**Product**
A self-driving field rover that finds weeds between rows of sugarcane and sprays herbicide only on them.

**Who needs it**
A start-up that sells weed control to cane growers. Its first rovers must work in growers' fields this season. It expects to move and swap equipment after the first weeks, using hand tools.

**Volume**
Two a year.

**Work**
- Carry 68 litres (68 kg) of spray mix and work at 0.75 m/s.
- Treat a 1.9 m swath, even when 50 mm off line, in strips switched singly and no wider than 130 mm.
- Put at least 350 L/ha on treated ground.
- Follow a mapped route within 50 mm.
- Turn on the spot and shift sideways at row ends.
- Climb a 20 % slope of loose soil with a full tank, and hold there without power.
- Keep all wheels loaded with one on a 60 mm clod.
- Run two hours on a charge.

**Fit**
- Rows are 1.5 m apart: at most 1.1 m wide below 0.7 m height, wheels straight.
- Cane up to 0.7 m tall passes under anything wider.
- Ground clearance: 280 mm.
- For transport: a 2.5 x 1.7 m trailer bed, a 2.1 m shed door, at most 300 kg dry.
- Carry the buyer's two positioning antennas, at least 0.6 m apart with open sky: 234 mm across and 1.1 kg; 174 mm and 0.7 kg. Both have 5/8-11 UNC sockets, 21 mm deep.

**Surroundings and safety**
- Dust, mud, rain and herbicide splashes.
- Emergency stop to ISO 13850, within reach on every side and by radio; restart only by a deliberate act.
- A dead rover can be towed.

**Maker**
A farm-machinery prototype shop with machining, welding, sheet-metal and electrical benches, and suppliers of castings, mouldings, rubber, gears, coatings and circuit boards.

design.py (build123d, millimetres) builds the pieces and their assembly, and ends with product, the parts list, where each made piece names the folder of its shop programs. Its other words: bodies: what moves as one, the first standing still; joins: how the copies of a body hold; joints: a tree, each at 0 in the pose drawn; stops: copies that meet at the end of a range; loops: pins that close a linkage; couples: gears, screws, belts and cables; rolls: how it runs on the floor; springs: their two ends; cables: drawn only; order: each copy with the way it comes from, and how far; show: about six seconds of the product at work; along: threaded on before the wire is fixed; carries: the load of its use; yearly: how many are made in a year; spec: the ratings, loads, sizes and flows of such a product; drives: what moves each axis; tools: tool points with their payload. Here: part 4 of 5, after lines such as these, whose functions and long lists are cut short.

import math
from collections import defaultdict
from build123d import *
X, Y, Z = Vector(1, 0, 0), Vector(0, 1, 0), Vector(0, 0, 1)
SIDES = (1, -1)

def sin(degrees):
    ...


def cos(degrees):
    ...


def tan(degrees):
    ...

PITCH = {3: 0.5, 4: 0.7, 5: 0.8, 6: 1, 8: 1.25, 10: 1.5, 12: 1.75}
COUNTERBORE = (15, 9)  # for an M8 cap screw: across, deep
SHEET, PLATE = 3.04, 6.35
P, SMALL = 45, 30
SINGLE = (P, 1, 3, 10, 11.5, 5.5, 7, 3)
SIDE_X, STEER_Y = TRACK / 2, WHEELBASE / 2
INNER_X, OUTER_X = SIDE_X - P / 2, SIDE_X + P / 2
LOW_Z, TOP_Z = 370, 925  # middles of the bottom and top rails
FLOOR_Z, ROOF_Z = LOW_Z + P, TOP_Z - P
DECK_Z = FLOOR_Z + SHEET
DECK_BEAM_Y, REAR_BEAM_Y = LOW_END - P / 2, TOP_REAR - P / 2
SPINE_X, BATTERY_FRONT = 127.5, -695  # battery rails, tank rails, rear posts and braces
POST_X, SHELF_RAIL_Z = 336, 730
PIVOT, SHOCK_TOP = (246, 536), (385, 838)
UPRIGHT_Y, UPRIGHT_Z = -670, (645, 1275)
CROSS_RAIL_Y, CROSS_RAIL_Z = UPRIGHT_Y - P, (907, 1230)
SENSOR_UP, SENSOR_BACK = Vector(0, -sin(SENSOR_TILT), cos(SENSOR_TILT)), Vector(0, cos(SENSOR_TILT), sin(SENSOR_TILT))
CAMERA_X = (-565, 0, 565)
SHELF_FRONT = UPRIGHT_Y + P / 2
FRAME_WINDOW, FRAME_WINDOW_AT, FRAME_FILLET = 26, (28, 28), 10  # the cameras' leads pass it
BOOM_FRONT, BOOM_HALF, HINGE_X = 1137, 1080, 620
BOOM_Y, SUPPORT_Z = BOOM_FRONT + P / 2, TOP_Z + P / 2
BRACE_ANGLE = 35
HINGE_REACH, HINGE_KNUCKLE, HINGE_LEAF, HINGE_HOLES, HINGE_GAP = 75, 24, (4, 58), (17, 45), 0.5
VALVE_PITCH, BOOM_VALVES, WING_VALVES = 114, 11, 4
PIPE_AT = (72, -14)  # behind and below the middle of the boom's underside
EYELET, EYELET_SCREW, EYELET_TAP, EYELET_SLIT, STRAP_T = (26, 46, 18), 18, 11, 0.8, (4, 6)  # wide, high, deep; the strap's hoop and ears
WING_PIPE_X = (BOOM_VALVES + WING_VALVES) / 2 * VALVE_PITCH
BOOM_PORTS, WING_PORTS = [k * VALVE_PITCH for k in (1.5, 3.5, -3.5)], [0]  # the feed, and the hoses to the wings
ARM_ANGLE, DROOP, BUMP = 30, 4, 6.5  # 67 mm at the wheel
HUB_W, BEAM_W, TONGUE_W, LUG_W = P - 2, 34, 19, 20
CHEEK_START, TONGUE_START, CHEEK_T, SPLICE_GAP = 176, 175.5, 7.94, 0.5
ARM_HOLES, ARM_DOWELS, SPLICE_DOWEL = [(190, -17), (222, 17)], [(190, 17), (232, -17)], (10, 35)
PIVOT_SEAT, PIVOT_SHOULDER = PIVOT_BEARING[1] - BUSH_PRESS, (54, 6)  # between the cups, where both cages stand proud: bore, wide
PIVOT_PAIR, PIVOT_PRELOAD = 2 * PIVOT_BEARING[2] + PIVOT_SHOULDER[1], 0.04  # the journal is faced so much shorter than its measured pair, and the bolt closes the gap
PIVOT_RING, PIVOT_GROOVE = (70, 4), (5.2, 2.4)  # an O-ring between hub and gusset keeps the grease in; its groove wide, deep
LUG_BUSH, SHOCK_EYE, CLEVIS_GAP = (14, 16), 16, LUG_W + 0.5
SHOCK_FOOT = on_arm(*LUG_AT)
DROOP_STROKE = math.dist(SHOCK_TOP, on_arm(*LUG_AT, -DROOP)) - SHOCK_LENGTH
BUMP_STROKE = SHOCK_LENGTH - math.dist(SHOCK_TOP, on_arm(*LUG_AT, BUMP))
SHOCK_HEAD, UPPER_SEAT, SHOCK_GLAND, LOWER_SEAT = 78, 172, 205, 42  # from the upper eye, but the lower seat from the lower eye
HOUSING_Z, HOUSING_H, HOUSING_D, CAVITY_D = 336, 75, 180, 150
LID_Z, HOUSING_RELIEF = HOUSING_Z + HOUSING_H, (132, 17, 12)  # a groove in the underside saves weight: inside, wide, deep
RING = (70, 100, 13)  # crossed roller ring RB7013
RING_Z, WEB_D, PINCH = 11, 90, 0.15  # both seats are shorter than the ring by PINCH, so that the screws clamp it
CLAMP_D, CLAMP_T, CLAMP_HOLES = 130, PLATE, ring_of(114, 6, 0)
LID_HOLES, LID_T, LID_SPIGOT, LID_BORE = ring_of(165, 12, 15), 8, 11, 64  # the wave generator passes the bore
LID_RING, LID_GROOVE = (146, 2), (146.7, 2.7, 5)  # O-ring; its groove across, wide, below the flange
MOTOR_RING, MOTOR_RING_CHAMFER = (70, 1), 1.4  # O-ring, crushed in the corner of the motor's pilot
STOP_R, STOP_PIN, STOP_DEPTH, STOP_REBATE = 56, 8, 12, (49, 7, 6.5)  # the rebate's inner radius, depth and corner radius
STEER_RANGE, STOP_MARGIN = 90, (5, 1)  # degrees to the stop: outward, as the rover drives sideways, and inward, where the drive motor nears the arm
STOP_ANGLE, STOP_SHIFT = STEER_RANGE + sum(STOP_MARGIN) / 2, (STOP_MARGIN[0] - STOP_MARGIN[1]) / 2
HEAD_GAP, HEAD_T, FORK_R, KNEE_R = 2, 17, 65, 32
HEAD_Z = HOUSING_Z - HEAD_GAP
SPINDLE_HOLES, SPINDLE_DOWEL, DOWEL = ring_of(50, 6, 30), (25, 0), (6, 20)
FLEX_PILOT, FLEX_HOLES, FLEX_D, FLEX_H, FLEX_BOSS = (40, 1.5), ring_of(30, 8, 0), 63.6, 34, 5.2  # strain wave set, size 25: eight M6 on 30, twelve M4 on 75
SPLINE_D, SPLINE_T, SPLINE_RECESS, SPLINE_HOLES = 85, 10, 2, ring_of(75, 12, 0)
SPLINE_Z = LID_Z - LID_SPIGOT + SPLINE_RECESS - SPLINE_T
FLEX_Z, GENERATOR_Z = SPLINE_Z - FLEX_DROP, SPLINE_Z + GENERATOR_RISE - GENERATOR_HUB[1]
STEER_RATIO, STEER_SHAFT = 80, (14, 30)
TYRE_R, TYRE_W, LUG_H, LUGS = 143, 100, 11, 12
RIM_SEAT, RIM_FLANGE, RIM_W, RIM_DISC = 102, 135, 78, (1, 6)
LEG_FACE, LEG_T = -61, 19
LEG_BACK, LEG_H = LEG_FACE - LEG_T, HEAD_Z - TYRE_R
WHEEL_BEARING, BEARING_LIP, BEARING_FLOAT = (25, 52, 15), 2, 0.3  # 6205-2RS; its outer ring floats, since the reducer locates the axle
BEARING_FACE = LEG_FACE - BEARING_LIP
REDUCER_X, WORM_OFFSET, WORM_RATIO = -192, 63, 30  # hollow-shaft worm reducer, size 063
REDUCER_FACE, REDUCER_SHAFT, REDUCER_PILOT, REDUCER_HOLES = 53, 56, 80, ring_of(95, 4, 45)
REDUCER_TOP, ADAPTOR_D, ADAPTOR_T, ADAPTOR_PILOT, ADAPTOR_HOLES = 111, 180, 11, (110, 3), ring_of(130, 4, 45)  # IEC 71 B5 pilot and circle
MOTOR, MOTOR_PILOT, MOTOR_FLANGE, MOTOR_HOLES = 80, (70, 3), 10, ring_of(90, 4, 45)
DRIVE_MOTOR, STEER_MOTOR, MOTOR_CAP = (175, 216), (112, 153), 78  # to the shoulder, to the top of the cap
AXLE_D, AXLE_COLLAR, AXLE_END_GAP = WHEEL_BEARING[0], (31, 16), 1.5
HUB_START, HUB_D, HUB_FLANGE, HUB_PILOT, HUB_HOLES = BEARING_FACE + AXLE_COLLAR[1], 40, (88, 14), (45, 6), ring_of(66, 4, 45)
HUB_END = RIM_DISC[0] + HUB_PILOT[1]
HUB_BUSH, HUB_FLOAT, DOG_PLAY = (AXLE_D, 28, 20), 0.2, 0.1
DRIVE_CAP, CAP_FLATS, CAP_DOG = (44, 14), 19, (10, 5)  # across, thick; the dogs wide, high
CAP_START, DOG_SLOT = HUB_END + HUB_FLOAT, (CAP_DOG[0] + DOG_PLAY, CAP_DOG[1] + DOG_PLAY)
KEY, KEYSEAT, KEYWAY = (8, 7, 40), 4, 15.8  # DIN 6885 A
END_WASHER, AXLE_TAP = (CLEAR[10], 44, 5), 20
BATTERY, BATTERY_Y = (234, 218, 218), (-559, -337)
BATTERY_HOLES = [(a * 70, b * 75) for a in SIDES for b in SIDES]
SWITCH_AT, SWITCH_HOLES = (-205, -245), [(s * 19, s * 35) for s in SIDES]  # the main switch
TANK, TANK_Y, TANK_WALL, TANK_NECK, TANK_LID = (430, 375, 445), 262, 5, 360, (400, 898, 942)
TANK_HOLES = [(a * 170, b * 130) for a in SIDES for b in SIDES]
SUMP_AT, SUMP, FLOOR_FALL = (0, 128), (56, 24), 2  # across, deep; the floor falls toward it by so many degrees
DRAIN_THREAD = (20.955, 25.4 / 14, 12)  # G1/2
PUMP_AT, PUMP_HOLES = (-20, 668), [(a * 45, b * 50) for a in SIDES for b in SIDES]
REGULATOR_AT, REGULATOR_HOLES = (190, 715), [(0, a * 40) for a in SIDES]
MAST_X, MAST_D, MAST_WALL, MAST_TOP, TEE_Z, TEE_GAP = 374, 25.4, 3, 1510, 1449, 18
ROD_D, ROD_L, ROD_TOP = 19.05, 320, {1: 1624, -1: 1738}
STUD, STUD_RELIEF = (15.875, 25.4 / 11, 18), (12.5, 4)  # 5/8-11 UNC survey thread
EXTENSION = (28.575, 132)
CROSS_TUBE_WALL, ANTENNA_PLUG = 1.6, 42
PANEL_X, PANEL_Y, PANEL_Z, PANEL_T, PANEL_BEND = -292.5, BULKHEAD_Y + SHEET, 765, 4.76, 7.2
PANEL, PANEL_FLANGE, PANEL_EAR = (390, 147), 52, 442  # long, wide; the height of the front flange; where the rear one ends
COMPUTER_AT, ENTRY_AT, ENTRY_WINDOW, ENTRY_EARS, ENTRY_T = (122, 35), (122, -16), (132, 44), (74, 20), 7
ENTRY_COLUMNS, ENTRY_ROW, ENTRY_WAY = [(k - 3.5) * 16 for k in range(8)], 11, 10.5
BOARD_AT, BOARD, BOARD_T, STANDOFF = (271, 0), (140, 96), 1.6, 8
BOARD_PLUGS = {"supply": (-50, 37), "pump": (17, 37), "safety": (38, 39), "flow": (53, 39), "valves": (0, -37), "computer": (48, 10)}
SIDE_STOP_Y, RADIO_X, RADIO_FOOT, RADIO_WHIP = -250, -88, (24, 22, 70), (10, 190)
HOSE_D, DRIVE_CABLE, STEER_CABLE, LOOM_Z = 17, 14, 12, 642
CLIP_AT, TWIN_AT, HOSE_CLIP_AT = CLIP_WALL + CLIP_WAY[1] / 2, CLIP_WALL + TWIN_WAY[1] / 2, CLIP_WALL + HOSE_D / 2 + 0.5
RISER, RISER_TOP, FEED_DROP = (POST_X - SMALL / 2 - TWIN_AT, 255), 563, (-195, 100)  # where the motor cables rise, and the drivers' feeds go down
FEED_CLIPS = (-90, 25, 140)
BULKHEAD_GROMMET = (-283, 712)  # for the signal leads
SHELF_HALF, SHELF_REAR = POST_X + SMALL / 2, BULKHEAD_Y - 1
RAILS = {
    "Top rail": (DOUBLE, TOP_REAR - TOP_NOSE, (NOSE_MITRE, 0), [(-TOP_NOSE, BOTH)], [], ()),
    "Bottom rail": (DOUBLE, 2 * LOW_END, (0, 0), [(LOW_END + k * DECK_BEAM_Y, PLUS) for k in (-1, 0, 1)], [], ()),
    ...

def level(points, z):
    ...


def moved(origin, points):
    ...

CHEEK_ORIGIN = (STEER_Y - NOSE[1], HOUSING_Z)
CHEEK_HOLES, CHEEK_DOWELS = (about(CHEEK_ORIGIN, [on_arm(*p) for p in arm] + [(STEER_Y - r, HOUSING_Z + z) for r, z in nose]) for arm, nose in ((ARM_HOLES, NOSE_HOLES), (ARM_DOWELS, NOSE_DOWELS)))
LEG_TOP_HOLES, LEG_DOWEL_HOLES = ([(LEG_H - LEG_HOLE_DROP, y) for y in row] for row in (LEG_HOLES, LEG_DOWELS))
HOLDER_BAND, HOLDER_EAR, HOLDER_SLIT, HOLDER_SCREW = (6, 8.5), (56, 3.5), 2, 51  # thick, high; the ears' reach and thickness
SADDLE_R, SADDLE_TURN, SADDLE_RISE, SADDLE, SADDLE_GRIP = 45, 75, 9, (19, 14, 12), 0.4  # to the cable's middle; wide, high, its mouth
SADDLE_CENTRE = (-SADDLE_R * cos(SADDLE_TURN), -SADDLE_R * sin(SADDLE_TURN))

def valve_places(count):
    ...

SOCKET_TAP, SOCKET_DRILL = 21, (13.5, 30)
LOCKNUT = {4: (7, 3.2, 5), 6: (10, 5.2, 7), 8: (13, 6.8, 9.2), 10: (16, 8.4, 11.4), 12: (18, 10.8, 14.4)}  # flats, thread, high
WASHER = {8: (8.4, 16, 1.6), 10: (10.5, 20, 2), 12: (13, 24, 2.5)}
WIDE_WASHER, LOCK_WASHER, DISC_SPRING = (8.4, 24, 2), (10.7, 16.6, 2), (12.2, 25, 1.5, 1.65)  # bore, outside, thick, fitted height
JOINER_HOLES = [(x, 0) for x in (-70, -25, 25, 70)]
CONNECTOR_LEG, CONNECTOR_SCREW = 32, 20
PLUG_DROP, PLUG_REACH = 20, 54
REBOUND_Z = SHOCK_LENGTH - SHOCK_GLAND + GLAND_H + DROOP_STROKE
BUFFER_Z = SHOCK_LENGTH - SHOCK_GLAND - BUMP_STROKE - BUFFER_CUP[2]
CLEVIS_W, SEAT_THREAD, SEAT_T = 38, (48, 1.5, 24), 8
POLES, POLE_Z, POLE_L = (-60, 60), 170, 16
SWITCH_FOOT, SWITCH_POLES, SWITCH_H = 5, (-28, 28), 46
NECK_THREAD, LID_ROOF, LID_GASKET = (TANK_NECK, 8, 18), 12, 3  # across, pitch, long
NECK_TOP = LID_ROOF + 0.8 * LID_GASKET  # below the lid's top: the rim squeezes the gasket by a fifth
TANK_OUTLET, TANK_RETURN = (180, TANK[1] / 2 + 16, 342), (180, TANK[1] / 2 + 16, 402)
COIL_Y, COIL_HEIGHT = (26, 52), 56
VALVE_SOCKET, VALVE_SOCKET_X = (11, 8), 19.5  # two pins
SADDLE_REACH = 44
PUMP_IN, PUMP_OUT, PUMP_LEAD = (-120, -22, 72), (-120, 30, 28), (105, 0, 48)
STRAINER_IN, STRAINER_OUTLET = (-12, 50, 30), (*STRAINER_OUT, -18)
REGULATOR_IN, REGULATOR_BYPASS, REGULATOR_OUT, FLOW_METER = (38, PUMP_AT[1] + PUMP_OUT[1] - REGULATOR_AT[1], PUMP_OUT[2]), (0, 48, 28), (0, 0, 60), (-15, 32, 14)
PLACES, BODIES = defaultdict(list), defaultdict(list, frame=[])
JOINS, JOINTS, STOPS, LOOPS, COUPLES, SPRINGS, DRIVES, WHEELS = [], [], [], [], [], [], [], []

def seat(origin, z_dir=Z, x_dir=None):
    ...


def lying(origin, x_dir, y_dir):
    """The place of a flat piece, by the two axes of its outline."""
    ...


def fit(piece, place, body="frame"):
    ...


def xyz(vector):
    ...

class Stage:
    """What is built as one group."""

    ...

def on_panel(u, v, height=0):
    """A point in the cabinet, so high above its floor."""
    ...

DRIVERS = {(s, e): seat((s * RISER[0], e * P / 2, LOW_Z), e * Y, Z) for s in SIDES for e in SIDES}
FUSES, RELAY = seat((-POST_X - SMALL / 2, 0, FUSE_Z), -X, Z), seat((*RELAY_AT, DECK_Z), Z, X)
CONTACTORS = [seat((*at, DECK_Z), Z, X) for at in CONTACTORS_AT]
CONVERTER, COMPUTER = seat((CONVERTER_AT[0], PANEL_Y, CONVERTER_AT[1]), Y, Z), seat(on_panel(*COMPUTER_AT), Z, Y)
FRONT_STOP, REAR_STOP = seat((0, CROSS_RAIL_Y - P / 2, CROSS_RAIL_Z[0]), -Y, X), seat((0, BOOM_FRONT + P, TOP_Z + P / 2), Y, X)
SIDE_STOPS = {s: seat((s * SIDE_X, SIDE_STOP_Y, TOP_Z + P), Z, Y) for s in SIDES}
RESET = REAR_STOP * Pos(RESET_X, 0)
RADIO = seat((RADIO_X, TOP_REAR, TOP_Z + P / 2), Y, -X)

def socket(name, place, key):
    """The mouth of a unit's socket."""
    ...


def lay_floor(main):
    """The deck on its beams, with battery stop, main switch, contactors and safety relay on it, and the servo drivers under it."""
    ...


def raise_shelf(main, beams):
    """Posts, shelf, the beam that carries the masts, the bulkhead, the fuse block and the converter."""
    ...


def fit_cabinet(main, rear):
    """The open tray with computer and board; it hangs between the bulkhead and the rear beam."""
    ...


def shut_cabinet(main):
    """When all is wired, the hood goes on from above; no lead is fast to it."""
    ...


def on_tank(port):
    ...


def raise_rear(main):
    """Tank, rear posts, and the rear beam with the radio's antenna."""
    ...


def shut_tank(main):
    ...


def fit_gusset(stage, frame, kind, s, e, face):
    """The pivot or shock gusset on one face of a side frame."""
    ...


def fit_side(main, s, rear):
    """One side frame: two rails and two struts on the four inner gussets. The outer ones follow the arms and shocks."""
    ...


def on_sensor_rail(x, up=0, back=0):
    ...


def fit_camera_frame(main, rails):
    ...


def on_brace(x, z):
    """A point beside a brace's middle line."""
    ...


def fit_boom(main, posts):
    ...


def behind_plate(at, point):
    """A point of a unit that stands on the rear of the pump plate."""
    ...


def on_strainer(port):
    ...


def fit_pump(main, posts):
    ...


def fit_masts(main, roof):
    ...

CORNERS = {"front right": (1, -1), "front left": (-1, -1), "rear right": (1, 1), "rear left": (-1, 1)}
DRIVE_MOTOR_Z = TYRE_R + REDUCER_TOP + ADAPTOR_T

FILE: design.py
def fit_corner(main, frame, name, s, e):
    """Swing arm, shock, steering head and wheel drive of one corner. out points outboard, away from the middle of the body."""
    out, away = s * X, e * Y
    arm, fork, wheel, steer_rotor, drive_rotor, damper, rod = (f"{name} {part}" for part in ("arm", "fork", "wheel", "steering rotor", "drive rotor", "shock", "shock rod"))
    corner, lid, servo, drive, hub, link, shock = (Stage(f"{name} {part}") for part in ("corner", "lid", "servo", "drive", "hub", "link", "damper"))

    def at(u, v, z):
        return Vector(s * (SIDE_X + u), e * (STEER_Y + v), z)

    def nose_on(points, z):
        return [at(b, -a, z) for a, b in points]

    def fork_on(points, z):
        return [at(a, b, z) for a, b in points]

    def side(point, u=0):
        return Vector(s * (SIDE_X + u), e * point[0], point[1])

    def splice_dowels(stage, tongue, points):
        pins = stage.put([fit("Splice dowel", seat(side(p, -SPLICE_DOWEL[1] / 2), out), arm) for p in moved(CHEEK_ORIGIN, points)], out, 40)
        JOINS.extend([pin, tongue, "press"] for pin in pins)

    # Steering head
    housing = corner.add("Steering housing" if e > 0 else "Dark steering housing", seat(at(0, 0, HOUSING_Z), Z, -away), body=arm)
    splice_dowels(corner, housing, CHEEK_DOWELS[len(ARM_DOWELS):])
    ring = seat(at(0, 0, HOUSING_Z + RING_Z))
    outer, inner = corner.put([fit("Roller ring outer", ring, arm), fit("Roller ring inner", ring, fork)], Z, 80)
    corner.add("Ring clamp", seat(at(0, 0, HOUSING_Z + RING_Z + RING[2]), Z, -away), Z, body=arm)
    corner.screws("Cap screw M5x16", nose_on(CLAMP_HOLES, HOUSING_Z + RING_Z + RING[2] + CLAMP_T), Z, arm)
    spindle = corner.add("Spindle", seat(at(0, 0, HEAD_Z + PINCH), Z, out), Z, 100, fork)
    seal = corner.add("Lip seal", seat(at(0, 0, HOUSING_Z)), -Z, 25, arm)
    corner.add("Seal sleeve", seat(at(0, 0, HEAD_Z)), -Z, 25, fork)
    stop = corner.add("Stop pin", seat(at(STOP_R * cos(STOP_SHIFT), -STOP_R * sin(STOP_SHIFT), HOUSING_Z + STOP_DEPTH - DOWEL[1])), -Z, 20, arm)
    dowel = corner.add("Dowel", seat(at(*SPINDLE_DOWEL, HEAD_Z + PINCH - DOWEL[1] / 2)), -Z, 20, fork)
    head = corner.add("Fork head", seat(at(0, 0, HEAD_Z), Z, out), -Z, 30, fork)
    corner.screws("Cap screw M8x20", fork_on(SPINDLE_HOLES, HEAD_Z - HEAD_T + COUNTERBORE[1]), -Z, fork)
    flexspline = corner.add("Flexspline", seat(at(0, 0, FLEX_Z), Z, out), Z, body=fork)
    corner.screws("Cap screw M6x12", fork_on(FLEX_HOLES, FLEX_Z + FLEX_BOSS), Z, fork)
    top = LID_Z + LID_T
    lid.add("Steering lid", seat(at(0, 0, LID_Z), Z, -away), body=arm)
    lid.add("Lid ring", seat(at(0, 0, LID_Z - LID_GROOVE[2])), -Z, 15, arm)
    lid.add("Circular spline", seat(at(0, 0, SPLINE_Z + SPLINE_T), Z, -away), -Z, 25, arm)
    lid.screws("Cap screw M4x16", nose_on(SPLINE_HOLES, SPLINE_Z), -Z, arm)
    corner.put(lid, Z)  # the splines mesh while the cup is round, in sight through the lid's bore; the wave generator goes in last
    corner.screws("Button screw M5x16", nose_on(LID_HOLES, top), Z, arm)
    corner.add("Motor ring", seat(at(0, 0, top - 0.4 * MOTOR_RING[1])), Z, 10, arm)
    motor = seat(at(0, 0, top), Z, -away)
    steering = servo.put([fit("Steering motor", motor, arm), fit("Steering rotor", motor, steer_rotor)])
    generator = servo.add("Wave generator", seat(at(0, 0, GENERATOR_Z), Z, -away), -Z, 30, steer_rotor)
    servo.screws("Cap screw M5x12", [at(0, 0, GENERATOR_Z)], -Z, steer_rotor)
    corner.put(servo, Z)
    corner.screws("Cap screw M5x20", nose_on(MOTOR_HOLES, top + MOTOR_FLANGE), Z, arm)
    holder = corner.add("Cable holder" if s == e else "Mirrored cable holder", seat(at(0, 0, top + STEER_MOTOR[1]), Z, out), Z, 20, arm)
    ears = {k: at(-HOLDER_SCREW, k * (HOLDER_SLIT / 2 + HOLDER_EAR[1]), top + STEER_MOTOR[1] - HOLDER_BAND[1] / 2) for k in SIDES}
    corner.screws("Cap screw M4x16", [ears[1]], away, arm)
    corner.add("Locknut M4", seat(ears[-1], -away, Z), -away, 15, arm)
    JOINS.append([holder, steering[0], "clamp"])
    JOINS.extend([[seal, housing, "press"], [stop, housing, "press"], [dowel, spindle, "press"]])

    # Fork leg, reducer and wheel
    def on_axle(u):
        return seat(at(u, 0, TYRE_R), out, Z)

    def round_axle(points, u):
        return [at(u, b, TYRE_R + a) for a, b in points]

    pins = corner.put([fit("Dowel", seat(p, out), fork) for p in round_axle(LEG_DOWEL_HOLES, LEG_FACE - DOWEL[1] / 2)], -out, 20)
    JOINS.extend([pin, head, "press"] for pin in pins)
    corner.add("Fork leg", on_axle(LEG_BACK), -out, 30, fork)
    corner.screws("Cap screw M8x25", round_axle(LEG_TOP_HOLES, LEG_BACK + COUNTERBORE[1]), -out, fork)
    bearing = on_axle(BEARING_FACE - WHEEL_BEARING[2])
    corner.put([fit("Wheel bearing outer", bearing, fork), fit("Wheel bearing inner", bearing, wheel)], -out, 30)
    corner.add("Axle", on_axle(0), out, 220, wheel)
    corner.add("Axle spacer", on_axle(REDUCER_X + REDUCER_SHAFT), -out, 180, wheel)
    corner.add("Reducer mount", on_axle(REDUCER_X + REDUCER_FACE), -out, 180, fork)
    corner.add("Key", seat(at(REDUCER_X, 0, TYRE_R + AXLE_D / 2 - KEYSEAT), Z, out), Z, 12, wheel)
    upright = seat(at(REDUCER_X, WORM_OFFSET, TYRE_R), Z, away)
    _, worm, worm_wheel = drive.put([fit("Reducer case", seat(at(REDUCER_X, 0, TYRE_R), Z, away), fork), fit("Reducer worm", upright, drive_rotor), fit("Reducer wheel", on_axle(REDUCER_X), wheel)])
    drive.add("Motor adaptor", upright * Pos(Z=REDUCER_TOP), Z, 20, fork)
    drive.screws("Sunk screw M8x20", fork_on(moved((REDUCER_X, WORM_OFFSET), ADAPTOR_HOLES), DRIVE_MOTOR_Z), Z, fork)
    motor = at(REDUCER_X, WORM_OFFSET, DRIVE_MOTOR_Z)
    driving = drive.put([fit("Drive motor", seat(motor, Z, out), fork), fit("Drive rotor", seat(motor, Z, away), drive_rotor)], Z)
    drive.screws("Cap screw M5x20", fork_on(moved((REDUCER_X, WORM_OFFSET), MOTOR_HOLES), DRIVE_MOTOR_Z + MOTOR_FLANGE), Z, fork)
    corner.put(drive, -out, 130)
    corner.screws("Cap screw M8x80", round_axle(REDUCER_HOLES, LEG_FACE - COUNTERBORE[1]), out, fork)
    shell = hub.add("Wheel hub", on_axle(0), body=wheel)
    for u, way in ((HUB_START, -out), (HUB_END - DOG_SLOT[1] - HUB_BUSH[2], out)):
        JOINS.append([hub.add("Hub bush", on_axle(u), way, 30, wheel), shell, "press"])
    corner.put(hub, out, 80)
    corner.add("Drive cap", on_axle(CAP_START), out, 25, wheel)
    for u, way in ((REDUCER_X - REDUCER_SHAFT, -1), (CAP_START + DRIVE_CAP[1], 1)):
        corner.add("End washer", seat(at(u, 0, TYRE_R), way * out), way * out, 15, wheel)
        corner.add("Lock washer", seat(at(u + way * END_WASHER[2], 0, TYRE_R), way * out), way * out, 15, wheel)
        corner.screws("Button screw M10x25", [at(u + way * (END_WASHER[2] + LOCK_WASHER[2]), 0, TYRE_R)], way * out, wheel)
    tyre, _ = corner.put([fit("Tyre", seat(at(0, 0, TYRE_R), X, Z), wheel), fit("Rim", on_axle(0), wheel)], out, 130)
    corner.put([fit("Lock washer", seat(p, out), wheel) for p in round_axle(HUB_HOLES, RIM_DISC[1])], out)
    corner.screws("Cap screw M10x20", round_axle(HUB_HOLES, RIM_DISC[1] + LOCK_WASHER[2]), out, wheel)

    # Swing arm
    pivot, eye, foot = side(PIVOT), side(SHOCK_TOP), side(SHOCK_FOOT)
    beam_ = link.add("Swing arm", lying(pivot, Vector(0, e * cos(ARM_ANGLE), -sin(ARM_ANGLE)), Vector(0, e * sin(ARM_ANGLE), cos(ARM_ANGLE))), body=arm)
    for way in (out, -out):
        bearing = seat(pivot + way * (PIVOT_SHOULDER[1] / 2), way)
        cup, _ = link.put([fit("Pivot bearing outer", bearing, arm), fit("Pivot bearing inner", bearing)], way, 30)
        JOINS.append([cup, beam_, "press"])
        link.add("Pivot ring", seat(pivot + way * ((P + HUB_W) / 4 - PIVOT_GROOVE[1] / 2), way), way, 10, arm)
    JOINS.append([link.add("Lug bush", seat(foot - X * (LUG_W / 2), X), X, 40, arm), beam_, "press"])
    link.add("Pivot sleeve", seat(pivot - out * (P / 2), out), -out, 60)
    link.add("Pivot collar", seat(pivot + out * (PIVOT_PAIR / 2), out), out, 15)
    splice_dowels(link, beam_, CHEEK_DOWELS[:len(ARM_DOWELS)])
    corner.put(link, -away)
    face = TONGUE_W / 2 + CHEEK_T
    for k, piece in ((-1, "right cheek" if s != e else "left cheek"), (1, "outer cheek")):  # the drive motor passes the inner cheek, so the heads are sunk there
        corner.add((piece if e > 0 else "dark " + piece).capitalize(), lying(side(CHEEK_ORIGIN, k * (face - CHEEK_T / 2)), away, Z), k * out, 20, arm)
    bolts = moved(CHEEK_ORIGIN, CHEEK_HOLES)
    corner.screws("Sunk screw M8x50", [side(p, -face) for p in bolts], -out, arm)
    corner.put([fit("Washer M8", seat(side(p, face), out), arm) for p in bolts], out, 20)
    corner.put([fit("Locknut M8", seat(side(p, face + WASHER[8][2]), out), arm) for p in bolts], out, 20)
    main.put(corner, out, 400)
    fit_gusset(main, frame, "pivot", s, e, s)
    main.bolt(12, 90, pivot, out, P + 2 * PLATE, large=True)

    # Shock
    up = (eye - foot).normalized()
    across = (away - up * away.dot(up)).normalized()
    _, barrel, piston, rebound, _ = shock.put([fit("Shock head", seat(eye, up, across), damper), fit("Shock barrel", seat(eye, up, across), damper), fit("Shock rod", seat(foot, up, across), rod),
                                               fit("Rebound buffer", seat(foot + up * REBOUND_Z, up, across), rod), fit("Bump stop", seat(foot + up * BUFFER_Z, up, across), rod)])
    spring = shock.add("Spring", seat(foot + up * LOWER_SEAT, up, across), -up, 190, rod)
    shock.add("Spring seat", seat(foot + up * LOWER_SEAT, up, across), -up, 70, rod)
    shock.add("Eye sleeve", seat(eye - X * (P / 2), X), X)
    main.add("Lug sleeve", seat(foot - X * (CLEVIS_GAP / 2), X), out, 40, rod)
    main.put(shock, path=[xyz(away * 70), xyz(out * 150)])
    fit_gusset(main, frame, "shock", s, e, s)
    main.bolt(10, 75, eye, out, P + 2 * PLATE)  # 20 N m: more would sink the sleeve into the gussets
    main.bolt(10, 55, foot, out, CLEVIS_W, rod)

    def hinge(joint, on, moves, point, axis, **more):
        JOINTS.append({"name": f"{name} {joint}", "type": "hinge", "on": on, "moves": moves, "at": xyz(point), "axis": xyz(axis), **more})
        return f"{name} {joint}"

    swing = hinge("swing", "frame", arm, pivot, e * X, range=[-DROOP, BUMP], holds_by="load")
    steer = hinge("steer", arm, fork, at(0, 0, HOUSING_Z), Z, range=[-STEER_RANGE, STEER_RANGE])
    roll = hinge("axle", fork, wheel, at(0, 0, TYRE_R), X)
    hinge("shock eye", "frame", damper, eye, X)
    JOINTS.append({"name": f"{name} stroke", "type": "slide", "on": damper, "moves": rod, "at": xyz(foot), "axis": xyz(up), "range": [-round(DROOP_STROKE, 2), round(BUMP_STROKE, 2)]})
    LOOPS.append({"between": [rod, arm], "at": xyz(foot), "axis": [1, 0, 0]})
    STOPS.extend([{"joint": swing, "at": -DROOP, "between": [rebound, barrel]}, {"joint": swing, "at": BUMP, "between": [piston, barrel]}])
    SPRINGS.append({"copy": spring, "from": [rod, xyz(foot + up * LOWER_SEAT)], "to": [damper, xyz(eye - up * UPPER_SEAT)]})
    COUPLES.append({"follows": hinge("steering motor", arm, steer_rotor, at(0, 0, top), Z), "drive": steer, "ratio": -STEER_RATIO, "between": [generator, flexspline], "unit": True})
    COUPLES.append({"follows": hinge("drive motor", fork, drive_rotor, motor, Z), "drive": roll, "ratio": -e * WORM_RATIO, "between": [worm, worm_wheel], "unit": True})
    # Steering: 1.27 N m x 80 x 0.6, within the set's 63 and 137 N m. Wheel: 2.39 N m x 30 x 0.72 at 1,500 rpm, within the reducer's 130 N m.
    DRIVES.append({"joint": steer, "by": steering, "rated": 60, "peak": 130, "speed": 90, "brake": False})
    DRIVES.append({"joint": roll, "by": driving, "rated": 51, "peak": 130, "speed": 300, "brake": True})
    WHEELS.append([roll, tyre])


def fit_batteries(main):
    """The rear pack is lifted over the lip and slid home in the stop; the front one stands between it and the lip."""
    for y, path in zip(reversed(BATTERY_Y), ([[0, -80, 0], [0, 0, 45], [0, -480, 0]], [[0, 0, 45], [0, -560, 0]])):
        main.put(fit("Battery", seat((0, y, DECK_Z))), path=path)
        main.screws("Button screw M8x16", level(moved((0, y), BATTERY_HOLES), FLOOR_Z), -Z)


def lay_out():
    """Places every copy, and gives the order of assembly."""
    main, groups = Stage("rover"), []
    beams = lay_floor(main)
    roof, rails = raise_shelf(main, beams)
    posts, rear = raise_rear(main)
    fit_cabinet(main, rear)
    frames = {s: fit_side(main, s, rear) for s in SIDES}
    fit_camera_frame(main, rails)
    fit_pump(main, posts)
    fit_boom(main, posts)
    for name, (s, e) in CORNERS.items():
        fit_corner(main, frames[s], name, s, e)
    fit_masts(main, roof)
    fit_batteries(main)
    shut_cabinet(main)
    shut_tank(main)
    steps = main.written(groups)
    return groups + steps


ORDER = lay_out()


# ================================================================ Cables and hoses
# Rails
#   48 V, 200 A: two 24 V packs in series, each good for 150 A, and for 300 A over 10 s. Plus -> main switch -> two contactors in series -> fuse block; minus -> the fuse block's bar; all 35 mm2.
#     The four corners take 4 x (19 + 10) = 116 A at rated torque, and at most 4 x (50 + 25) = 300 A, for the 3 s that the drivers allow.
#     Four switched ways of 80 A feed the servo drivers, flat twin 2 x 10 mm2 each. A sheathed lead of 6 mm2 from the main switch feeds the unswitched way of 15 A, for the converter.
#   24 V, 25 A: converter -> computer (1.3 A) and spray board (6.5 A), on plugs for 23 A. With the pump starting or stalled, 15 A, all take 19 A.
#     The board fuses the pump at 5 A, valves and logic at 5 A, and the safety relay at 2 A, time-lag for the contactors' pull-in.
#   5 V: the board's regulator for its logic and the flow meter; the computer's USB ports for the cameras.
# Loads
#   Drive motors, 19 A and 50 A peak, with brake and encoder: channel 1 and the brake output of the corner's driver; a hybrid cable with 2.5 mm2 phases.
#     The drivers ramp the speed over 0.5 s. With no supply, brakes and worms hold the rover; it is towed with its drive caps turned round and its forks locked.
#   Steering motors, 10 A and 25 A peak, with encoder: channel 2 of the same driver; a hybrid cable with 1.5 mm2 phases.
#   Drivers: commanded by the computer over two CAN lines, one for each axle.
#   Valves, 19 x 0.13 A: one transistor each on the board. A moulded harness of 23 cores lies behind the boom, with a two-core drop lead and plug for each valve.
#   Pump, 3.5 A: relay and transistor on the board, twin cable 2 x 1.5 mm2. A stalled pump blows its fuse within a second. Flow meter: the board's counter input, three cores.
#   Stop buttons: two opening contacts each, in two loops that the safety relay pulses, so that it finds a pinched lead. Four cores go to the front button,
#     and six to the reset box, of which four go on through rear, left and right. The relay has its own receiver for the stop by radio, and stops if that link is lost.
#   Contactors: the safety relay drives each coil and reads each mirror contact, four cores each. A stop drops both, so the drives are dead and the brakes close;
#     it also drops the pump's relay and shuts the valves. Only the reset button starts again, and not if a contactor has welded.
#   Safety relay: four cores to the board, for its supply, its output to the pump's relay, and the computer's permit.
#   GNSS antennas and radio antenna: one coaxial cable each to the computer. Cameras: one USB cable each to the computer.
CABLES, BEND = [], 3.2
MAIN_D, LOOM_D, FEED_D, TWIN_D, THIN_D, WIRE_D, DROP_D = 12, 10, 8, 6.5, 5, 4.5, 4
# The ways of the cable entry, from the front: those of the first row lead to the computer's sockets, the others to its supply and the board; the last two stay blind.
WAYS = (("left antenna", "right antenna", "camera 0", "camera 1", "camera 2", "front bus", "rear bus", "radio"), ("computer", "valves", "supply", "pump", "safety", "flow"))


def run(d, corners, body="frame"):
    """Points and headings along straight lines; each corner is turned with a radius of BEND diameters."""
    corners = [Vector(p) for p in corners]
    ways = [(b - a).normalized() for a, b in zip(corners, corners[1:])]
    points = [(corners[0], ways[0])]
    for corner, a, b in zip(corners[1:], ways, ways[1:]):
        half = a.get_angle(b) / 2
        reach, bulge = BEND * d * tan(half), BEND * d * (1 / cos(half) - 1)
        middle = [(corner + (b - a).normalized() * bulge, (a + b).normalized())] if half > 20 else []
        points += [(corner - a * reach, a), *middle, (corner + b * reach, b)] if half > 1 else []
    return [[body, xyz(p), xyz(way)] for p, way in points + [(corners[-1], ways[-1])]]


def cable(d, corners, *further, finish="black rubber", body="frame"):
    CABLES.append({"d": d, "finish": finish, "through": run(d, corners, body) + [point for part in further for point in part]})


def plug(name):
    """(u, v, height) of a plug on the board."""
    return BOARD_AT[0] - BOARD_PLUGS[name][0], BOARD_AT[1] - BOARD_PLUGS[name][1], STANDOFF + BOARD_T


def from_cabinet(name, z):
    """A lead's corners from its socket under the hood, down through its way in the floor as far as z, and the last of them."""
    row = name in WAYS[1]
    k = WAYS[row].index(name)
    start = socket("Computer", COMPUTER, "supply" if row else k) if k == 0 or not row else on_panel(*plug(name))
    height = PANEL_Z + ((76, 77, 67, 59, 51, 44)[k] if row else 67)
    way = on_panel(ENTRY_AT[0] + ENTRY_COLUMNS[k], ENTRY_AT[1] + (-ENTRY_ROW if row else ENTRY_ROW))
    end = Vector(way.X, way.Y, z)
    return [start, (start.X, start.Y, height), (way.X, way.Y, height), end], end


def through_bulkhead(name, aside, rise):
    """A lead's corners from the cabinet forward through the bulkhead's grommet, and the last of them."""
    x, z = BULKHEAD_GROMMET[0] + aside, BULKHEAD_GROMMET[1] + rise
    lead, end = from_cabinet(name, z)
    return lead + [(x, end.Y - 24, z), (x, 30, z)], Vector(x, 30, z)


def wire_supply():
    x, z = -BATTERY[0] / 2 - POLE_L, DECK_Z + POLE_Z
    minus, a, b, plus = (y + pole for y in BATTERY_Y for pole in POLES)
    cable(MAIN_D, [(x, a, z), (x - 42, a, z), (x - 42, b, z), (x, b, z)])
    feed, onward = (Vector(SWITCH_AT[0], SWITCH_AT[1] + y, DECK_Z + SWITCH_H) for y in SWITCH_POLES)
    cable(MAIN_D, [(x, plus, z), (feed.X, feed.Y, z), feed], finish="red rubber")
    first, second = ({key: socket("Contactor", place, key) for key in ("in", "out")} for place in CONTACTORS)
    for a, b in ((onward, first["in"]), (first["out"], second["in"])):
        cable(MAIN_D, [a, (a.X, a.Y, b.Z + 42), b + Z * 42, b], finish="red rubber")
    far = second["out"]
    bus, bar = (socket("Fuse block", FUSES, key) for key in ("plus", "minus"))
    cable(MAIN_D, [far, far + Z * 70, (far.X, bus.Y, bus.Z), bus], finish="red rubber")
    post = SMALL / 2 + TWIN_AT - POST_X
    cable(MAIN_D, [(x, minus, z), (x - 45, minus, z), (x - 60, -530, bar.Z), (post, -400, bar.Z), (post, -230, bar.Z), (-285, -130, bar.Z), (-285, bar.Y, bar.Z), bar])
    end = socket("Fuse block", FUSES, "unswitched")
    cable(TWIN_D, [onward - X * 8, onward + Vector(-30, 0, 40), (onward.X - 30, -140, end.Z - 30), (onward.X - 30, end.Y, end.Z), end], finish="red rubber")
    start, end = socket("Fuse block", FUSES, "converter"), socket("Converter", CONVERTER, "in")
    cable(TWIN_D, [start, (start.X, end.Y, start.Z), (end.X, end.Y, start.Z), end])
    for d, name, key, aside in ((THIN_D, "computer", "computer", 0), (TWIN_D, "supply", "board", 17)):
        (lead, o), end = from_cabinet(name, 725), socket("Converter", CONVERTER, key)
        cable(d, lead + [(o.X + aside, o.Y, 685), end + Z * 35, end])
    start, end = on_panel(*plug("computer")), socket("Computer", COMPUTER, "board")
    cable(WIRE_D, [start, (start.X, start.Y, end.Z + 16), end + Z * 16, end])
    (lead, o), end = through_bulkhead("safety", 6, 5), socket("Safety relay", RELAY, "board")
    cable(WIRE_D, lead + [(-245, -10, o.Z), (end.X, end.Y, o.Z), end])
    for k, place in enumerate(CONTACTORS):
        start, end = socket("Safety relay", RELAY, k), socket("Contactor", place, "coil")
        z = end.Z + 16
        cable(WIRE_D, [start, (start.X, start.Y, z), (end.X - 10, -105 + 45 * k, z), (end.X, end.Y, z), end])


def wire_drivers():
    """Feeds and CAN lines go down in front of and behind the bulkhead, to the drivers' inner ends."""
    def inner(s, e, key):
        return socket("Servo driver", DRIVERS[s, e], (key, -s * e))

    for e in SIDES:
        for s in SIDES:
            start, end = socket("Fuse block", FUSES, (s, e)), inner(s, e, "supply")
            x, y = FEED_DROP[0] + 5 * s, e * FEED_DROP[1]
            if e < 0:
                lane = [(start.X, y - 25, start.Z), (x, y, start.Z)]
            else:
                y += 35 + 10 * s
                lane = [(start.X, y, start.Z), (start.X + 25, y, end.Z)]
            clipped = [(at, e * (P / 2 + CLIP_AT), LOW_Z - P / 2 + 3) for at in (FEED_CLIPS[0] - 60, FEED_CLIPS[-1] + 20)]
            cable(FEED_D, [start, *lane, (x, y, end.Z), *([*clipped, end - X * 45] if s > 0 else [(x, end.Y, end.Z)]), end])
        cable(WIRE_D, [inner(-1, e, "link"), inner(1, e, "link")])
    (lead, o), end, (x, y) = through_bulkhead("front bus", 0, -11), inner(-1, -1, "bus"), FEED_DROP
    cable(WIRE_D, lead + [(x + 25, -y - 10, o.Z), (x + 25, -y - 10, 600), (x, -y - 10, 500), (x, -y - 10, end.Z), (x - 20, end.Y, end.Z), end])
    (lead, o), end = from_cabinet("rear bus", 400), inner(-1, 1, "bus")
    cable(WIRE_D, lead + [(x - 25, 170, end.Z), (x - 25, end.Y, end.Z), end])


def wire_corner(name):
    """Two hybrid cables swing from the post's clip to the steering motor, between the shock and the sector that the drive motor's plug sweeps.

    The drive motor's leaves its saddle on the steering axis, so its plug stays 182 away however the fork turns. Between them lies
    a free loop of 255, which bends on a radius of 45 or more, and at full bump passes under the upright.
    """
    s, e = CORNERS[name]
    arm, fork, top, x = f"{name} arm", f"{name} fork", LID_Z + LID_T + STEER_MOTOR[1], s * RISER[0]

    def at(u, v, z):
        return Vector(s * (SIDE_X + u), e * (STEER_Y + v), z)

    def in_saddle(angle):
        u, v = SADDLE_CENTRE[0] + SADDLE_R * cos(angle), SADDLE_CENTRE[1] + SADDLE_R * sin(angle)
        return [arm, xyz(at(u, v, top + SADDLE_RISE)), xyz((-s * sin(angle), e * cos(angle), 0))]

    for k, d in ((1, DRIVE_CABLE), (-1, STEER_CABLE)):
        start, y, z = socket("Servo driver", DRIVERS[s, e], ("motor", -k * s * e)), e * (RISER[1] - 7 * k), RISER_TOP + 7 * k
        lane = [(start.X, y, start.Z), (x, y, FLOOR_Z), (x, y, z), (x, e * (DECK_BEAM_Y + 5), z)]
        if k > 0:
            plug = at(REDUCER_X + PLUG_REACH, WORM_OFFSET, DRIVE_MOTOR_Z + DRIVE_MOTOR[1])
            way, lean = (plug - at(0, 0, plug.Z)).normalized(), math.degrees(math.asin(((top + SADDLE_RISE - plug.Z) / SADDLE_R - 1) / 2))
            centre = plug + (way * (1 - 2 * cos(lean)) + Z * (2 * sin(lean))) * SADDLE_R
            loop = [[fork, xyz(centre + (Z * cos(a) + way * sin(a)) * SADDLE_R), xyz(way * cos(a) - Z * sin(a))] for a in (0, 45, 90, 90 + lean)]
            end = [in_saddle(SADDLE_TURN * n / 2) for n in range(3)] + loop + [[fork, xyz(plug), xyz(-Z)]]
        else:
            end = run(d, [at(0, -PLUG_REACH - 10, top - PLUG_DROP), at(0, -PLUG_REACH, top - PLUG_DROP)], arm)
        cable(d, [start, *lane], end)


def wire_front():
    """The cameras' and the front button's leads follow the left shelf rail, and rise through the frame bracket to the upright."""
    rail_x, post_x, top = SMALL / 2 + CLIP_AT - POST_X, CLIP_AT - INNER_X, CROSS_RAIL_Z[1] - P / 2 - CLIP_AT
    way_x, way_y = -SHELF_HALF - FRAME_WINDOW_AT[0], SHELF_FRONT + FRAME_WINDOW_AT[1]

    def loom(shift):
        corners = [(rail_x, -70, SHELF_RAIL_Z), (rail_x, -540, SHELF_RAIL_Z), (rail_x, -590, 698), (rail_x, way_y, 698), (way_x, way_y, 698), (way_x, way_y, 790),
                   (post_x, UPRIGHT_Y, 850), (post_x, UPRIGHT_Y, top), (post_x, CROSS_RAIL_Y, top)]
        return [Vector(p) + shift for p in corners]

    for k, x in enumerate(CAMERA_X):
        lead, _ = through_bulkhead(f"camera {k}", -5, 5 - 5 * k)
        lane = loom(Vector(1, 1, 1) * (3 * (k - 1)))
        side, mouth = -1 if x >= 0 else 1, on_sensor_rail(x, P, -P / 2 - 8)
        beside = mouth + X * (side * 45)
        cable(WIRE_D, lead + lane + [(beside.X, lane[-1].Y, lane[-1].Z), (beside.X, -770, lane[-1].Z), beside + SENSOR_BACK * 58, beside, mouth + X * (side * 21)])
    start, end, y = socket("Safety relay", RELAY, "front stop"), socket("Stop box", FRONT_STOP, -1), CROSS_RAIL_Y - P / 2 - CLIP_AT
    lane = loom(Vector(3, -4, -4))[:6]
    cable(WIRE_D, [start, (start.X, lane[0].Y, lane[0].Z), *lane] + [(post_x + 20, -680, 860), (post_x + 20, y, 860), (post_x + 50, y, end.Z), (-120, y, end.Z), end - X * 40, end])


def wire_antennas():
    y, z, close, outside = P / 2 + CLIP_AT, TOP_Z + P / 2, (MAST_D + THIN_D) / 2, PANEL_X - PANEL[1] / 2 - 7
    for s, name in zip(SIDES, ("right antenna", "left antenna")):
        lead, o = from_cabinet(name, 732)
        x = s * MAST_X
        lane = [(outside, o.Y, o.Z), (outside, o.Y, 810), (outside, 72 + 8 * s, 870), (outside, 72 + 8 * s, z + 4 * s)] + ([(outside + 40, y, z + 4), (x, y, z + 4)] if s > 0 else [(x, y, z + 25)])
        cable(THIN_D, lead + lane + [(x, y, 1030), (x, close, 1080), (x, close, 1370), (x, ANTENNA_PLUG, 1460), (x, ANTENNA_PLUG, ROD_TOP[s] + (EXTENSION[1] if s > 0 else 0) - 12)])
    (lead, o), end = from_cabinet("radio", 725), (RADIO * Pos(0, -24, RADIO_FOOT[1] / 2)).position
    cable(THIN_D, lead + [(o.X, 480, o.Z), (end.X, 480, o.Z), (end.X, end.Y, 800), end])


def wire_sprayer():
    (lead, o), meter = from_cabinet("flow", 735), behind_plate(REGULATOR_AT, FLOW_METER)
    cable(WIRE_D, lead + [(o.X, 470, o.Z), (-190, 495, 792), (meter.X, 495, 792), (meter.X, meter.Y, 792), meter])
    motor, lane = behind_plate(PUMP_AT, PUMP_LEAD), -244
    lead, o = from_cabinet("pump", motor.Z)
    cable(TWIN_D, lead + [(lane, o.Y + 30, o.Z), (lane, motor.Y, o.Z), motor])

    x, gap, low, back, slot = -SPINE_X - P / 2 - CLIP_AT, -1.5 * VALVE_PITCH, ROOF_Z - 26, BOOM_FRONT + P + CLIP_AT, TOP_Z - P / 2

    def to_boom(rise, aside):
        """Along the left brace, and under the boom between two valves."""
        z, high, y = LOOM_Z + rise, low + rise, -rise / sin(BRACE_ANGLE)
        return [(lane, 470, z), (x, 495, z), on_brace(x, z) + Y * y, on_brace(x, high) + Y * y, (gap + aside, BOOM_FRONT, high), (gap + aside, back, high)]

    lead, o = from_cabinet("valves", LOOM_Z - 3)
    cable(LOOM_D, lead + [(lane, o.Y + 45, o.Z)] + to_boom(-3, 0) + [(gap, back, slot - 3)])
    rear, reset = ({s: socket(name, place, s) for s in SIDES} for name, place in (("Stop box", REAR_STOP), ("Reset box", RESET)))
    start, (gx, gz), turn = socket("Safety relay", RELAY, "side stops"), moved(BULKHEAD_GROMMET, [(7, -3)])[0], reset[1] + X * 40
    lead = [start, (start.X, start.Y, gz - 20), (gx, 20, gz), (gx, 95, gz), (lane + 8, 120, gz), (lane + 8, 230, LOOM_Z + 10), (lane, 300, LOOM_Z + 5)]
    cable(THIN_D, lead + to_boom(5, 12) + [(gap + 12, back, slot + 6), (turn.X, back, slot + 6), turn, reset[1]])
    cable(WIRE_D, [reset[-1], rear[1]])
    left, right, top = {e: socket("Stop box", SIDE_STOPS[-1], e) for e in SIDES}, socket("Stop box", SIDE_STOPS[1], 1), TOP_Z + P + CLIP_AT
    cable(WIRE_D, [rear[-1], rear[-1] - X * 30, (-110, back, rear[-1].Z), (-SIDE_X, back, rear[-1].Z), (-SIDE_X, back, top), (-SIDE_X, -140, top), left[1] + Y * 30, left[1]])
    y, z = P / 2 + CLIP_AT, TOP_Z + P / 2 - 4
    over = {s: [(s * 370, -100, top), (s * 335, -40, top), (s * 335, y + 3, top), (s * 300, y, z)] for s in SIDES}
    cable(WIRE_D, [left[-1], left[-1] - Y * 20, left[-1] + Vector(42, -20, 0), *over[-1], *over[1][::-1], right + Y * 40, right])

    y, mouth = BOOM_Y + sum(COIL_Y) / 2, ROOF_Z + VALVE_SOCKET[1]
    for body, d, middle, count in (("frame", LOOM_D, 0, BOOM_VALVES), ("right wing", TWIN_D, WING_PIPE_X, WING_VALVES), ("left wing", TWIN_D, -WING_PIPE_X, WING_VALVES)):
        places = [middle + a for a in valve_places(count)]
        cable(d, [(places[0] - 14, back, slot - 3), (places[-1] + 2, back, slot - 3)], body=body)
        for a in places:
            cable(DROP_D, [(a, back + 2, slot), (a + VALVE_SOCKET_X, y, slot), (a + VALVE_SOCKET_X, y, mouth)], body=body)
    near, low = BOOM_FRONT - HINGE_REACH + 25, ROOF_Z - 20
    for s, wing in zip(SIDES, ("right wing", "left wing")):
        a, b = s * (valve_places(BOOM_VALVES)[-1] - VALVE_PITCH / 2), s * (WING_PIPE_X + valve_places(WING_VALVES)[0] + VALVE_PITCH / 2)
        cable(TWIN_D, [(a, back, slot - 3), (a, back, low), (a, near, low), (a + s * 30, near, low)], run(TWIN_D, [(b - s * 30, near, low), (b, near, low), (b, back, low), (b, back, slot - 3)], wing))

def lay_hoses():
    """Tank -> strainer -> pump -> regulator -> boom pipe -> wing pipes; the bypass returns to the tank.

    An open tip gives 0.2 L/min, which at 0.75 m/s is 390 L/ha without pulsing. All 19 take 3.8 of the pump's 5.3 L/min.
    """
    def hose(corners, *further):
        cable(HOSE_D, corners, *further, finish="dark grey rubber")

    start, end = on_tank(TANK_OUTLET), on_strainer(STRAINER_IN)
    hose([start, (end.X, end.Y, start.Z), end])
    start, end = on_strainer(STRAINER_OUTLET), behind_plate(PUMP_AT, PUMP_IN)
    hose([start, (start.X, end.Y, end.Z), end])
    hose([behind_plate(PUMP_AT, PUMP_OUT), behind_plate(REGULATOR_AT, REGULATOR_IN)])
    start, end = behind_plate(REGULATOR_AT, REGULATOR_BYPASS), on_tank(TANK_RETURN)
    hose([start, (start.X, start.Y, end.Z), end])
    start, x, y, z = behind_plate(REGULATOR_AT, REGULATOR_OUT), SPINE_X + P / 2 + HOSE_CLIP_AT, BOOM_Y + PIPE_AT[0] - SADDLE_REACH, ROOF_Z + PIPE_AT[1]
    hose([start, start + Y * 60, on_brace(x, start.Z), on_brace(x, z), (BOOM_PORTS[0], y - 40, z), (BOOM_PORTS[0], y, z)])
    pin, low = BOOM_FRONT - HINGE_REACH, ROOF_Z - 45
    for s, wing, a in zip(SIDES, ("right wing", "left wing"), BOOM_PORTS[1:]):
        b = s * WING_PIPE_X
        hose([(a, y, z), (a, pin, z), (s * (HINGE_X - 100), pin, low)], run(HOSE_D, [(s * (HINGE_X + 100), pin, low), (b, pin, z), (b, y, z)], wing))


wire_supply()
wire_drivers()
for corner_name in CORNERS:
    wire_corner(corner_name)
wire_front()
wire_antennas()
wire_sprayer()
lay_hoses()

# ================================================================ The pieces
PROFILE, ALLOY, BENT_ALLOY, SHAFT, STEEL = "aluminium 6063-T6", "aluminium 6061-T6", "aluminium 5052-H32", "steel C45", "mild steel S235"
GREY, LIGHT_GREY, DARK, BLACK = "#8c8c8c anodised aluminium", "#dfdfdf anodised aluminium", "#4a4c50 anodised aluminium", "#1c1c1c anodised aluminium"
BLACK_ZINC = "#2c2c2c zinc steel"


def made(material, finish, folder=None, **more):
    return {"material": material, "finish": finish, "folder": folder, **more}


def bought(name, finish, material=None, grams=None, threads=None):
    return {k: v for k, v in dict(bought=name, finish=finish, material=material, grams=grams, threads=threads).items() if v}


def female(d, starts, way, depth, pitch=None):
    return [{"male": False, "d": d, "pitch": pitch or PITCH[d], "from": xyz(p), "to": xyz(Vector(p) + way * depth)} for p in starts]


def male(d, start, way, depth, pitch=None):
    return [{**female(d, [start], way, depth, pitch)[0], "male": True}]


def eyelet_threads(y, z):
    return female(4, [(0, y - EYELET_SLIT / 2, z + s * EYELET_SCREW) for s in SIDES], -Y, EYELET_TAP)


O = (0, 0, 0)
SURVEY_STUD = male(STUD[0], (0, 0, STUD_RELIEF[1]), Z, STUD[2] - STUD_RELIEF[1], STUD[1])
SURVEY_SOCKET = female(STUD[0], [O], Z, SOCKET_TAP, STUD[1])
WORM_UNIT = "worm gearbox NMRV063, 30:1, input IEC 71 B5 with bore 14, hollow output 25, oil filled"
WAVE_UNIT = "strain wave gear set CSF-25-80, with Oldham coupling"
DRIVE_UNIT = "brushless servo motor 80 mm, 48 V 750 W, shaft 14, with encoder and spring-applied brake"
STEER_UNIT = "brushless servo motor 80 mm, 48 V 400 W, with multi-turn absolute encoder"
SHOCK_UNIT = "piggyback shock absorber with bump stop, stop cup and rebound buffer, 340 to 350 between eyes extended, set to 342"
WHEEL_UNIT = "wheel 11x4.00-4, lugged pneumatic tyre on its rim"
RING_UNIT = "crossed roller bearing RB7013 70x100x13, sealed"
PIVOT_UNIT = "taper roller bearing 32007 X 35x62x18"
LID_UNIT = "vented screw lid 360 with its gasket"
DRAIN_UNIT = "quarter-turn plug valve G1/2 with wing handle"
BUTTON_UNIT = "emergency stop button in its yellow box, IP66, 24 V 3 A, two positively opening contacts"
SCREWS = {"Cap": "ISO4762", "Button": "ISO7380", "Sunk": "ISO10642", "Set": "ISO4026"}

PIECES = {
    **{name: made(PROFILE, GREY) for name in RAILS},
    "Pivot gusset": made(ALLOY, LIGHT_GREY),
    "Dark pivot gusset": made(ALLOY, DARK, "pivot_gusset"),
    "Shock gusset": made(ALLOY, LIGHT_GREY),
    "Dark shock gusset": made(ALLOY, DARK, "shock_gusset"),
    "Brace plate": made(ALLOY, GREY),
    "Deck": made(BENT_ALLOY, GREY),
    "Battery stop": made(ALLOY, GREY),
    "Tow plate": made(ALLOY, GREY),
    "Shelf": made(BENT_ALLOY, GREY),
    "Frame bracket": made(ALLOY, GREY),
    "Bulkhead": made(BENT_ALLOY, BLACK),
    "Bulkhead spacer": made(ALLOY, GREY),
    "Pump plate": made(BENT_ALLOY, DARK),
    **{name: made(STEEL, "#6e6e6e paint") for name in ("Boom leaf", "Mirrored boom leaf", "Wing leaf", "Mirrored wing leaf")},
    "Hinge spacer": made(ALLOY, DARK),
    "Panel": made(BENT_ALLOY, GREY),
    "Hood": made("PA12", "#8c8c8c paint"),
    "Hood gasket": made("foam", "black rubber"),
    "Spray board": made("FR4", "green"),
    "Swing arm": made(ALLOY, GREY),
    "Right cheek": made(ALLOY, LIGHT_GREY),
    "Left cheek": made(ALLOY, LIGHT_GREY),
    "Outer cheek": made(ALLOY, LIGHT_GREY),
    "Dark outer cheek": made(ALLOY, DARK, "outer_cheek"),
    "Dark right cheek": made(ALLOY, DARK, "right_cheek"),
    "Dark left cheek": made(ALLOY, DARK, "left_cheek"),
    "Pivot sleeve": made("stainless steel 303", "stainless steel"),
    "Pivot collar": made("stainless steel 303", "stainless steel"),
    "Eye sleeve": made("stainless steel 303", "stainless steel"),
    "Lug sleeve": made("stainless steel 303", "stainless steel"),
    "Spring": made("spring steel", "dark grey paint"),
    "Steering housing": made(ALLOY, LIGHT_GREY),
    "Dark steering housing": made(ALLOY, DARK, "steering_housing"),
    "Ring clamp": made(STEEL, "zinc steel"),
    "Steering lid": made(ALLOY, LIGHT_GREY),
    "Spindle": made(SHAFT, "blackened steel"),
    "Seal sleeve": made("stainless steel 420", "stainless steel"),
    "Fork head": made(ALLOY, GREY),
    "Fork leg": made(ALLOY, GREY),
    "Cable holder": made("PA12", "black paint"),
    "Mirrored cable holder": made("PA12", "black paint"),
    "Reducer mount": made(ALLOY, GREY),
    "Motor adaptor": made(ALLOY, LIGHT_GREY),
    "Axle": made("alloy steel 42CrMo4", "zinc steel"),
    "Axle spacer": made(SHAFT, "zinc steel"),
    "End washer": made(SHAFT, "zinc steel"),
    "Wheel hub": made(SHAFT, "zinc steel"),
    "Drive cap": made(SHAFT, "zinc steel"),
    "Boom pipe": made("stainless steel 304", "stainless steel"),
    "Wing pipe": made("stainless steel 304", "stainless steel"),
    "Mast": made(ALLOY, LIGHT_GREY),
    "Dark mast": made(ALLOY, BLACK, "mast"),
    "Cross tube": made(ALLOY, DARK),
    "Mast foot": made(ALLOY, LIGHT_GREY),
    "Mast collar": made(ALLOY, GREY),
    "Antenna rod": made(ALLOY, LIGHT_GREY, threads=SURVEY_STUD),
    "Dark antenna rod": made(ALLOY, BLACK, "antenna_rod", threads=SURVEY_STUD),
    "Pole extension": made(ALLOY, LIGHT_GREY, threads=SURVEY_STUD + female(STUD[0], [(0, 0, -EXTENSION[1])], Z, SOCKET_TAP, STUD[1])),
    **{name: bought(f"{SCREWS[name.split()[0]]} {name.split()[2]}", "zinc steel" if name.startswith("Cap") else BLACK_ZINC) for name in PLACES if " screw " in name},
    **{f"Locknut M{d}": bought(f"ISO10511 M{d}", "zinc steel") for d in LOCKNUT},
    **{f"Washer M{d}": bought(f"ISO7089 M{d}", "zinc steel") for d in WASHER},
    **{f"Slot nut M{d}": bought(f"T-slot nut M{d} with spring ball, slot 8", "zinc steel", "steel", threads=female(d, [(0, 0, -1)], -Z, 9)) for d in (6, 8)},
    "Wide washer": bought("large washer ISO 7093 M8", "zinc steel", "steel"),
    "Lock washer": bought("wedge-locking washer pair M10", "zinc steel", "steel"),
    "Disc spring": bought("disc spring washer DIN 2093 A 25 x 12.2 x 1.5", "zinc steel", "steel"),
    "Pivot washer": bought("hardened thick washer DIN 6340 M12, 13x35x5, 350 HV", "zinc steel", "steel"),
    "Inner connector": bought("inner angle connector, slot 8", "zinc steel", "steel", threads=female(6, [(CONNECTOR_SCREW, 0, -1)], -Z, 9) + female(6, [(-1, 0, CONNECTOR_SCREW)], -X, 9)),
    "Small slot nut": bought("T-slot nut M6 with spring ball, for 30 x 30 profile", "zinc steel", "steel", threads=female(6, [(0, 0, -0.7)], -Z, 6.3)),
    "Slot joiner": bought("straight profile connector 180, slot 8", "zinc steel", "steel", threads=female(8, level(JOINER_HOLES, -SINGLE[2]), -Z, 7.5)),
    "Corner bracket": bought("die-cast corner bracket 45 x 45, slot 8", "#505050 paint", "aluminium", 60),
    "Knee": bought("die-cast corner bracket 60 x 60 x 28, slot 8", "#8c8c8c paint", "aluminium"),
    "Eye bolt": bought("eye bolt DIN 580 M8", "zinc steel", "steel", threads=male(8, O, -Z, 13)),
    "Stop pin": bought("hardened dowel pin ISO 8734 8x20", "steel", "steel"),
    "Splice dowel": bought("hardened dowel pin ISO 8734 10x35", "steel", "steel"),
    "Dowel": bought("ISO2338 6x20", "steel"),
    "Key": bought("parallel key DIN 6885 A 8x7x40", "steel", "steel"),
    "Friction washer": bought("NYLON M12", "white plastic"),
    "Standoff": bought("hexagon standoff M3 x 8, male and female", "brass", "brass", threads=male(3, O, -Z, 4) + female(3, [(0, 0, STANDOFF)], -Z, 6.5)),
    "Cable clip": bought("push-in cable clip for slot 8", "black plastic", "PA6"),
    "Twin clip": bought("push-in clip for two cables of 14, slot 8", "black plastic", "PA6"),
    "Hose clip": bought("push-in hose clip 18 for slot 8", "black plastic", "PA6"),
    "Grommet": bought("rubber grommet 40 x 32", "black rubber", "rubber EPDM"),
    "Pivot bearing inner": bought(PIVOT_UNIT, "steel", "steel", 145),
    "Pivot bearing outer": bought(PIVOT_UNIT, "steel", "steel", 80),
    "Pivot ring": bought("ORING 70x4", "black rubber", "rubber NBR"),
    "Hub bush": bought("wrapped bronze bush 25x28x20", "bronze", "bronze"),
    "Lug bush": bought("wrapped bronze bush 14x16x20", "bronze", "bronze"),
    "Lip seal": bought("rotary lip seal 80x95x8 NBR", "black rubber", "rubber NBR"),
    "Lid ring": bought("ORING 146x2", "black rubber", "rubber NBR"),
    "Motor ring": bought("ORING 70x1", "black rubber", "rubber NBR"),
    "Wheel bearing inner": bought("BEARING 6205", "steel"),
    "Wheel bearing outer": bought("BEARING 6205", "steel"),
    "Roller ring inner": bought(RING_UNIT, "steel", "steel", 150),
    "Roller ring outer": bought(RING_UNIT, "steel", "steel", 200),
    "Drive motor": bought(DRIVE_UNIT, "#161616 paint", "aluminium", 2900),
    "Drive rotor": bought(DRIVE_UNIT, "steel", "steel", 800),
    "Steering motor": bought(STEER_UNIT, "#161616 paint", "aluminium", 1600),
    "Steering rotor": bought(STEER_UNIT, "steel", "steel", 500, female(5, [(0, 0, -STEER_SHAFT[1])], Z, 12)),
    "Circular spline": bought(WAVE_UNIT, "steel", "steel", 190),
    "Flexspline": bought(WAVE_UNIT, "steel", "steel", 90),
    "Wave generator": bought(WAVE_UNIT, "steel", "steel", 160),
    "Reducer case": bought(WORM_UNIT, "#707070 paint", "aluminium", 3700, female(8, level(moved((WORM_OFFSET, 0), ADAPTOR_HOLES), REDUCER_TOP), -Z, 13)
                           + [t for s in SIDES for t in female(8, [(x, s * REDUCER_FACE, z) for x, z in REDUCER_HOLES], -s * Y, 15)]),
    "Reducer worm": bought(WORM_UNIT, "steel", "steel", 600),
    "Reducer wheel": bought(WORM_UNIT, "steel", "steel", 1900),
    "Tyre": bought(WHEEL_UNIT, "#5a5a5a rubber", "rubber", 1300),
    "Rim": bought(WHEEL_UNIT, "#c8c8c8 paint", "aluminium", 400),
    "Shock head": bought(SHOCK_UNIT, "#c9a98a paint", "aluminium", 450),
    "Shock barrel": bought(SHOCK_UNIT, "#d0a818 paint", "aluminium", 350),
    "Shock rod": bought(SHOCK_UNIT, "#6a5f52 steel", "steel", 400, male(SEAT_THREAD[0], (0, 0, SEAT_THREAD[2]), Z, LOWER_SEAT + 6 - SEAT_THREAD[2], SEAT_THREAD[1])),
    "Rebound buffer": bought(SHOCK_UNIT, "black rubber", "rubber NBR", 5),
    "Spring seat": bought("coil-over spring seat M48x1.5", "#c9a98a paint", "aluminium", threads=female(SEAT_THREAD[0], [O], -Z, SEAT_T, SEAT_THREAD[1])),
    "Bump stop": bought(SHOCK_UNIT, "black rubber", "rubber NBR", 10),
    "Battery": bought("lithium iron phosphate battery 24 V 60 Ah, 150 A and 300 A for 10 s, with protection board, thermistor and charging socket", "#0808e0 plastic", "ABS", 15000, female(8, level(BATTERY_HOLES, 0), Z, 14)),
    "Tank": bought("sprayer tank 68 L, with sump, drain port G1/2 and pick-up tube", "#e6e6e6 plastic", "HDPE", 5200, female(8, level(TANK_HOLES, 0), Z, 14)
                   + female(DRAIN_THREAD[0], [(*SUMP_AT, -SUMP[1])], Z, DRAIN_THREAD[2], DRAIN_THREAD[1]) + male(TANK_NECK, (0, 0, TANK_LID[2] - NECK_TOP - DECK_Z), -Z, NECK_THREAD[2], NECK_THREAD[1])),
    "Tank lid": bought(LID_UNIT, "#d20404 plastic", "PP", 780, female(TANK_NECK, [(0, 0, -NECK_TOP)], -Z, NECK_THREAD[2], NECK_THREAD[1])),
    "Lid gasket": bought(LID_UNIT, "black rubber", "rubber EPDM", 25),
    "Drain valve": bought(DRAIN_UNIT, "#2a2a2a plastic", "PP", threads=male(DRAIN_THREAD[0], O, Z, DRAIN_THREAD[2] - 1, DRAIN_THREAD[1])),
    "Drain handle": bought(DRAIN_UNIT, "#2a2a2a plastic", "PP"),
    "Nozzle valve": bought("split-eyelet solenoid nozzle valve 24 V 3 W for 7/8 inch tube, with check valve and 8 degree flat-fan tip 0.2 L/min", "#2a2a2a plastic", "acetal", 175, eyelet_threads(*PIPE_AT)),
    "Hose saddle": bought("split-eyelet hose saddle 13 for 7/8 inch tube", "#2a2a2a plastic", "PP", threads=eyelet_threads(0, 0)),
    "Eyelet strap": bought("strap of a split eyelet for 7/8 inch tube", "#2a2a2a plastic", "acetal"),
    "Port seal": bought("saddle seal for a 3/8 inch port", "black rubber", "rubber FKM"),
    "Hose clamp": bought("worm-drive hose clamp DIN 3017, 12 to 20", "stainless steel", "steel", 12),
    "Pipe cap": bought("compression end cap for 7/8 inch tube, 10 bar, with nut, grip ring and O-ring", "#8c8c8c plastic", "PP"),
    "Pump": bought("diaphragm pump 24 V 85 W, 15 A at the start, 6.8 L/min open and 5.3 at 2.8 bar, with pressure switch and brass inserts", "#24282c plastic", "PP", 2300, female(6, level(PUMP_HOLES, 0), Z, 8)),
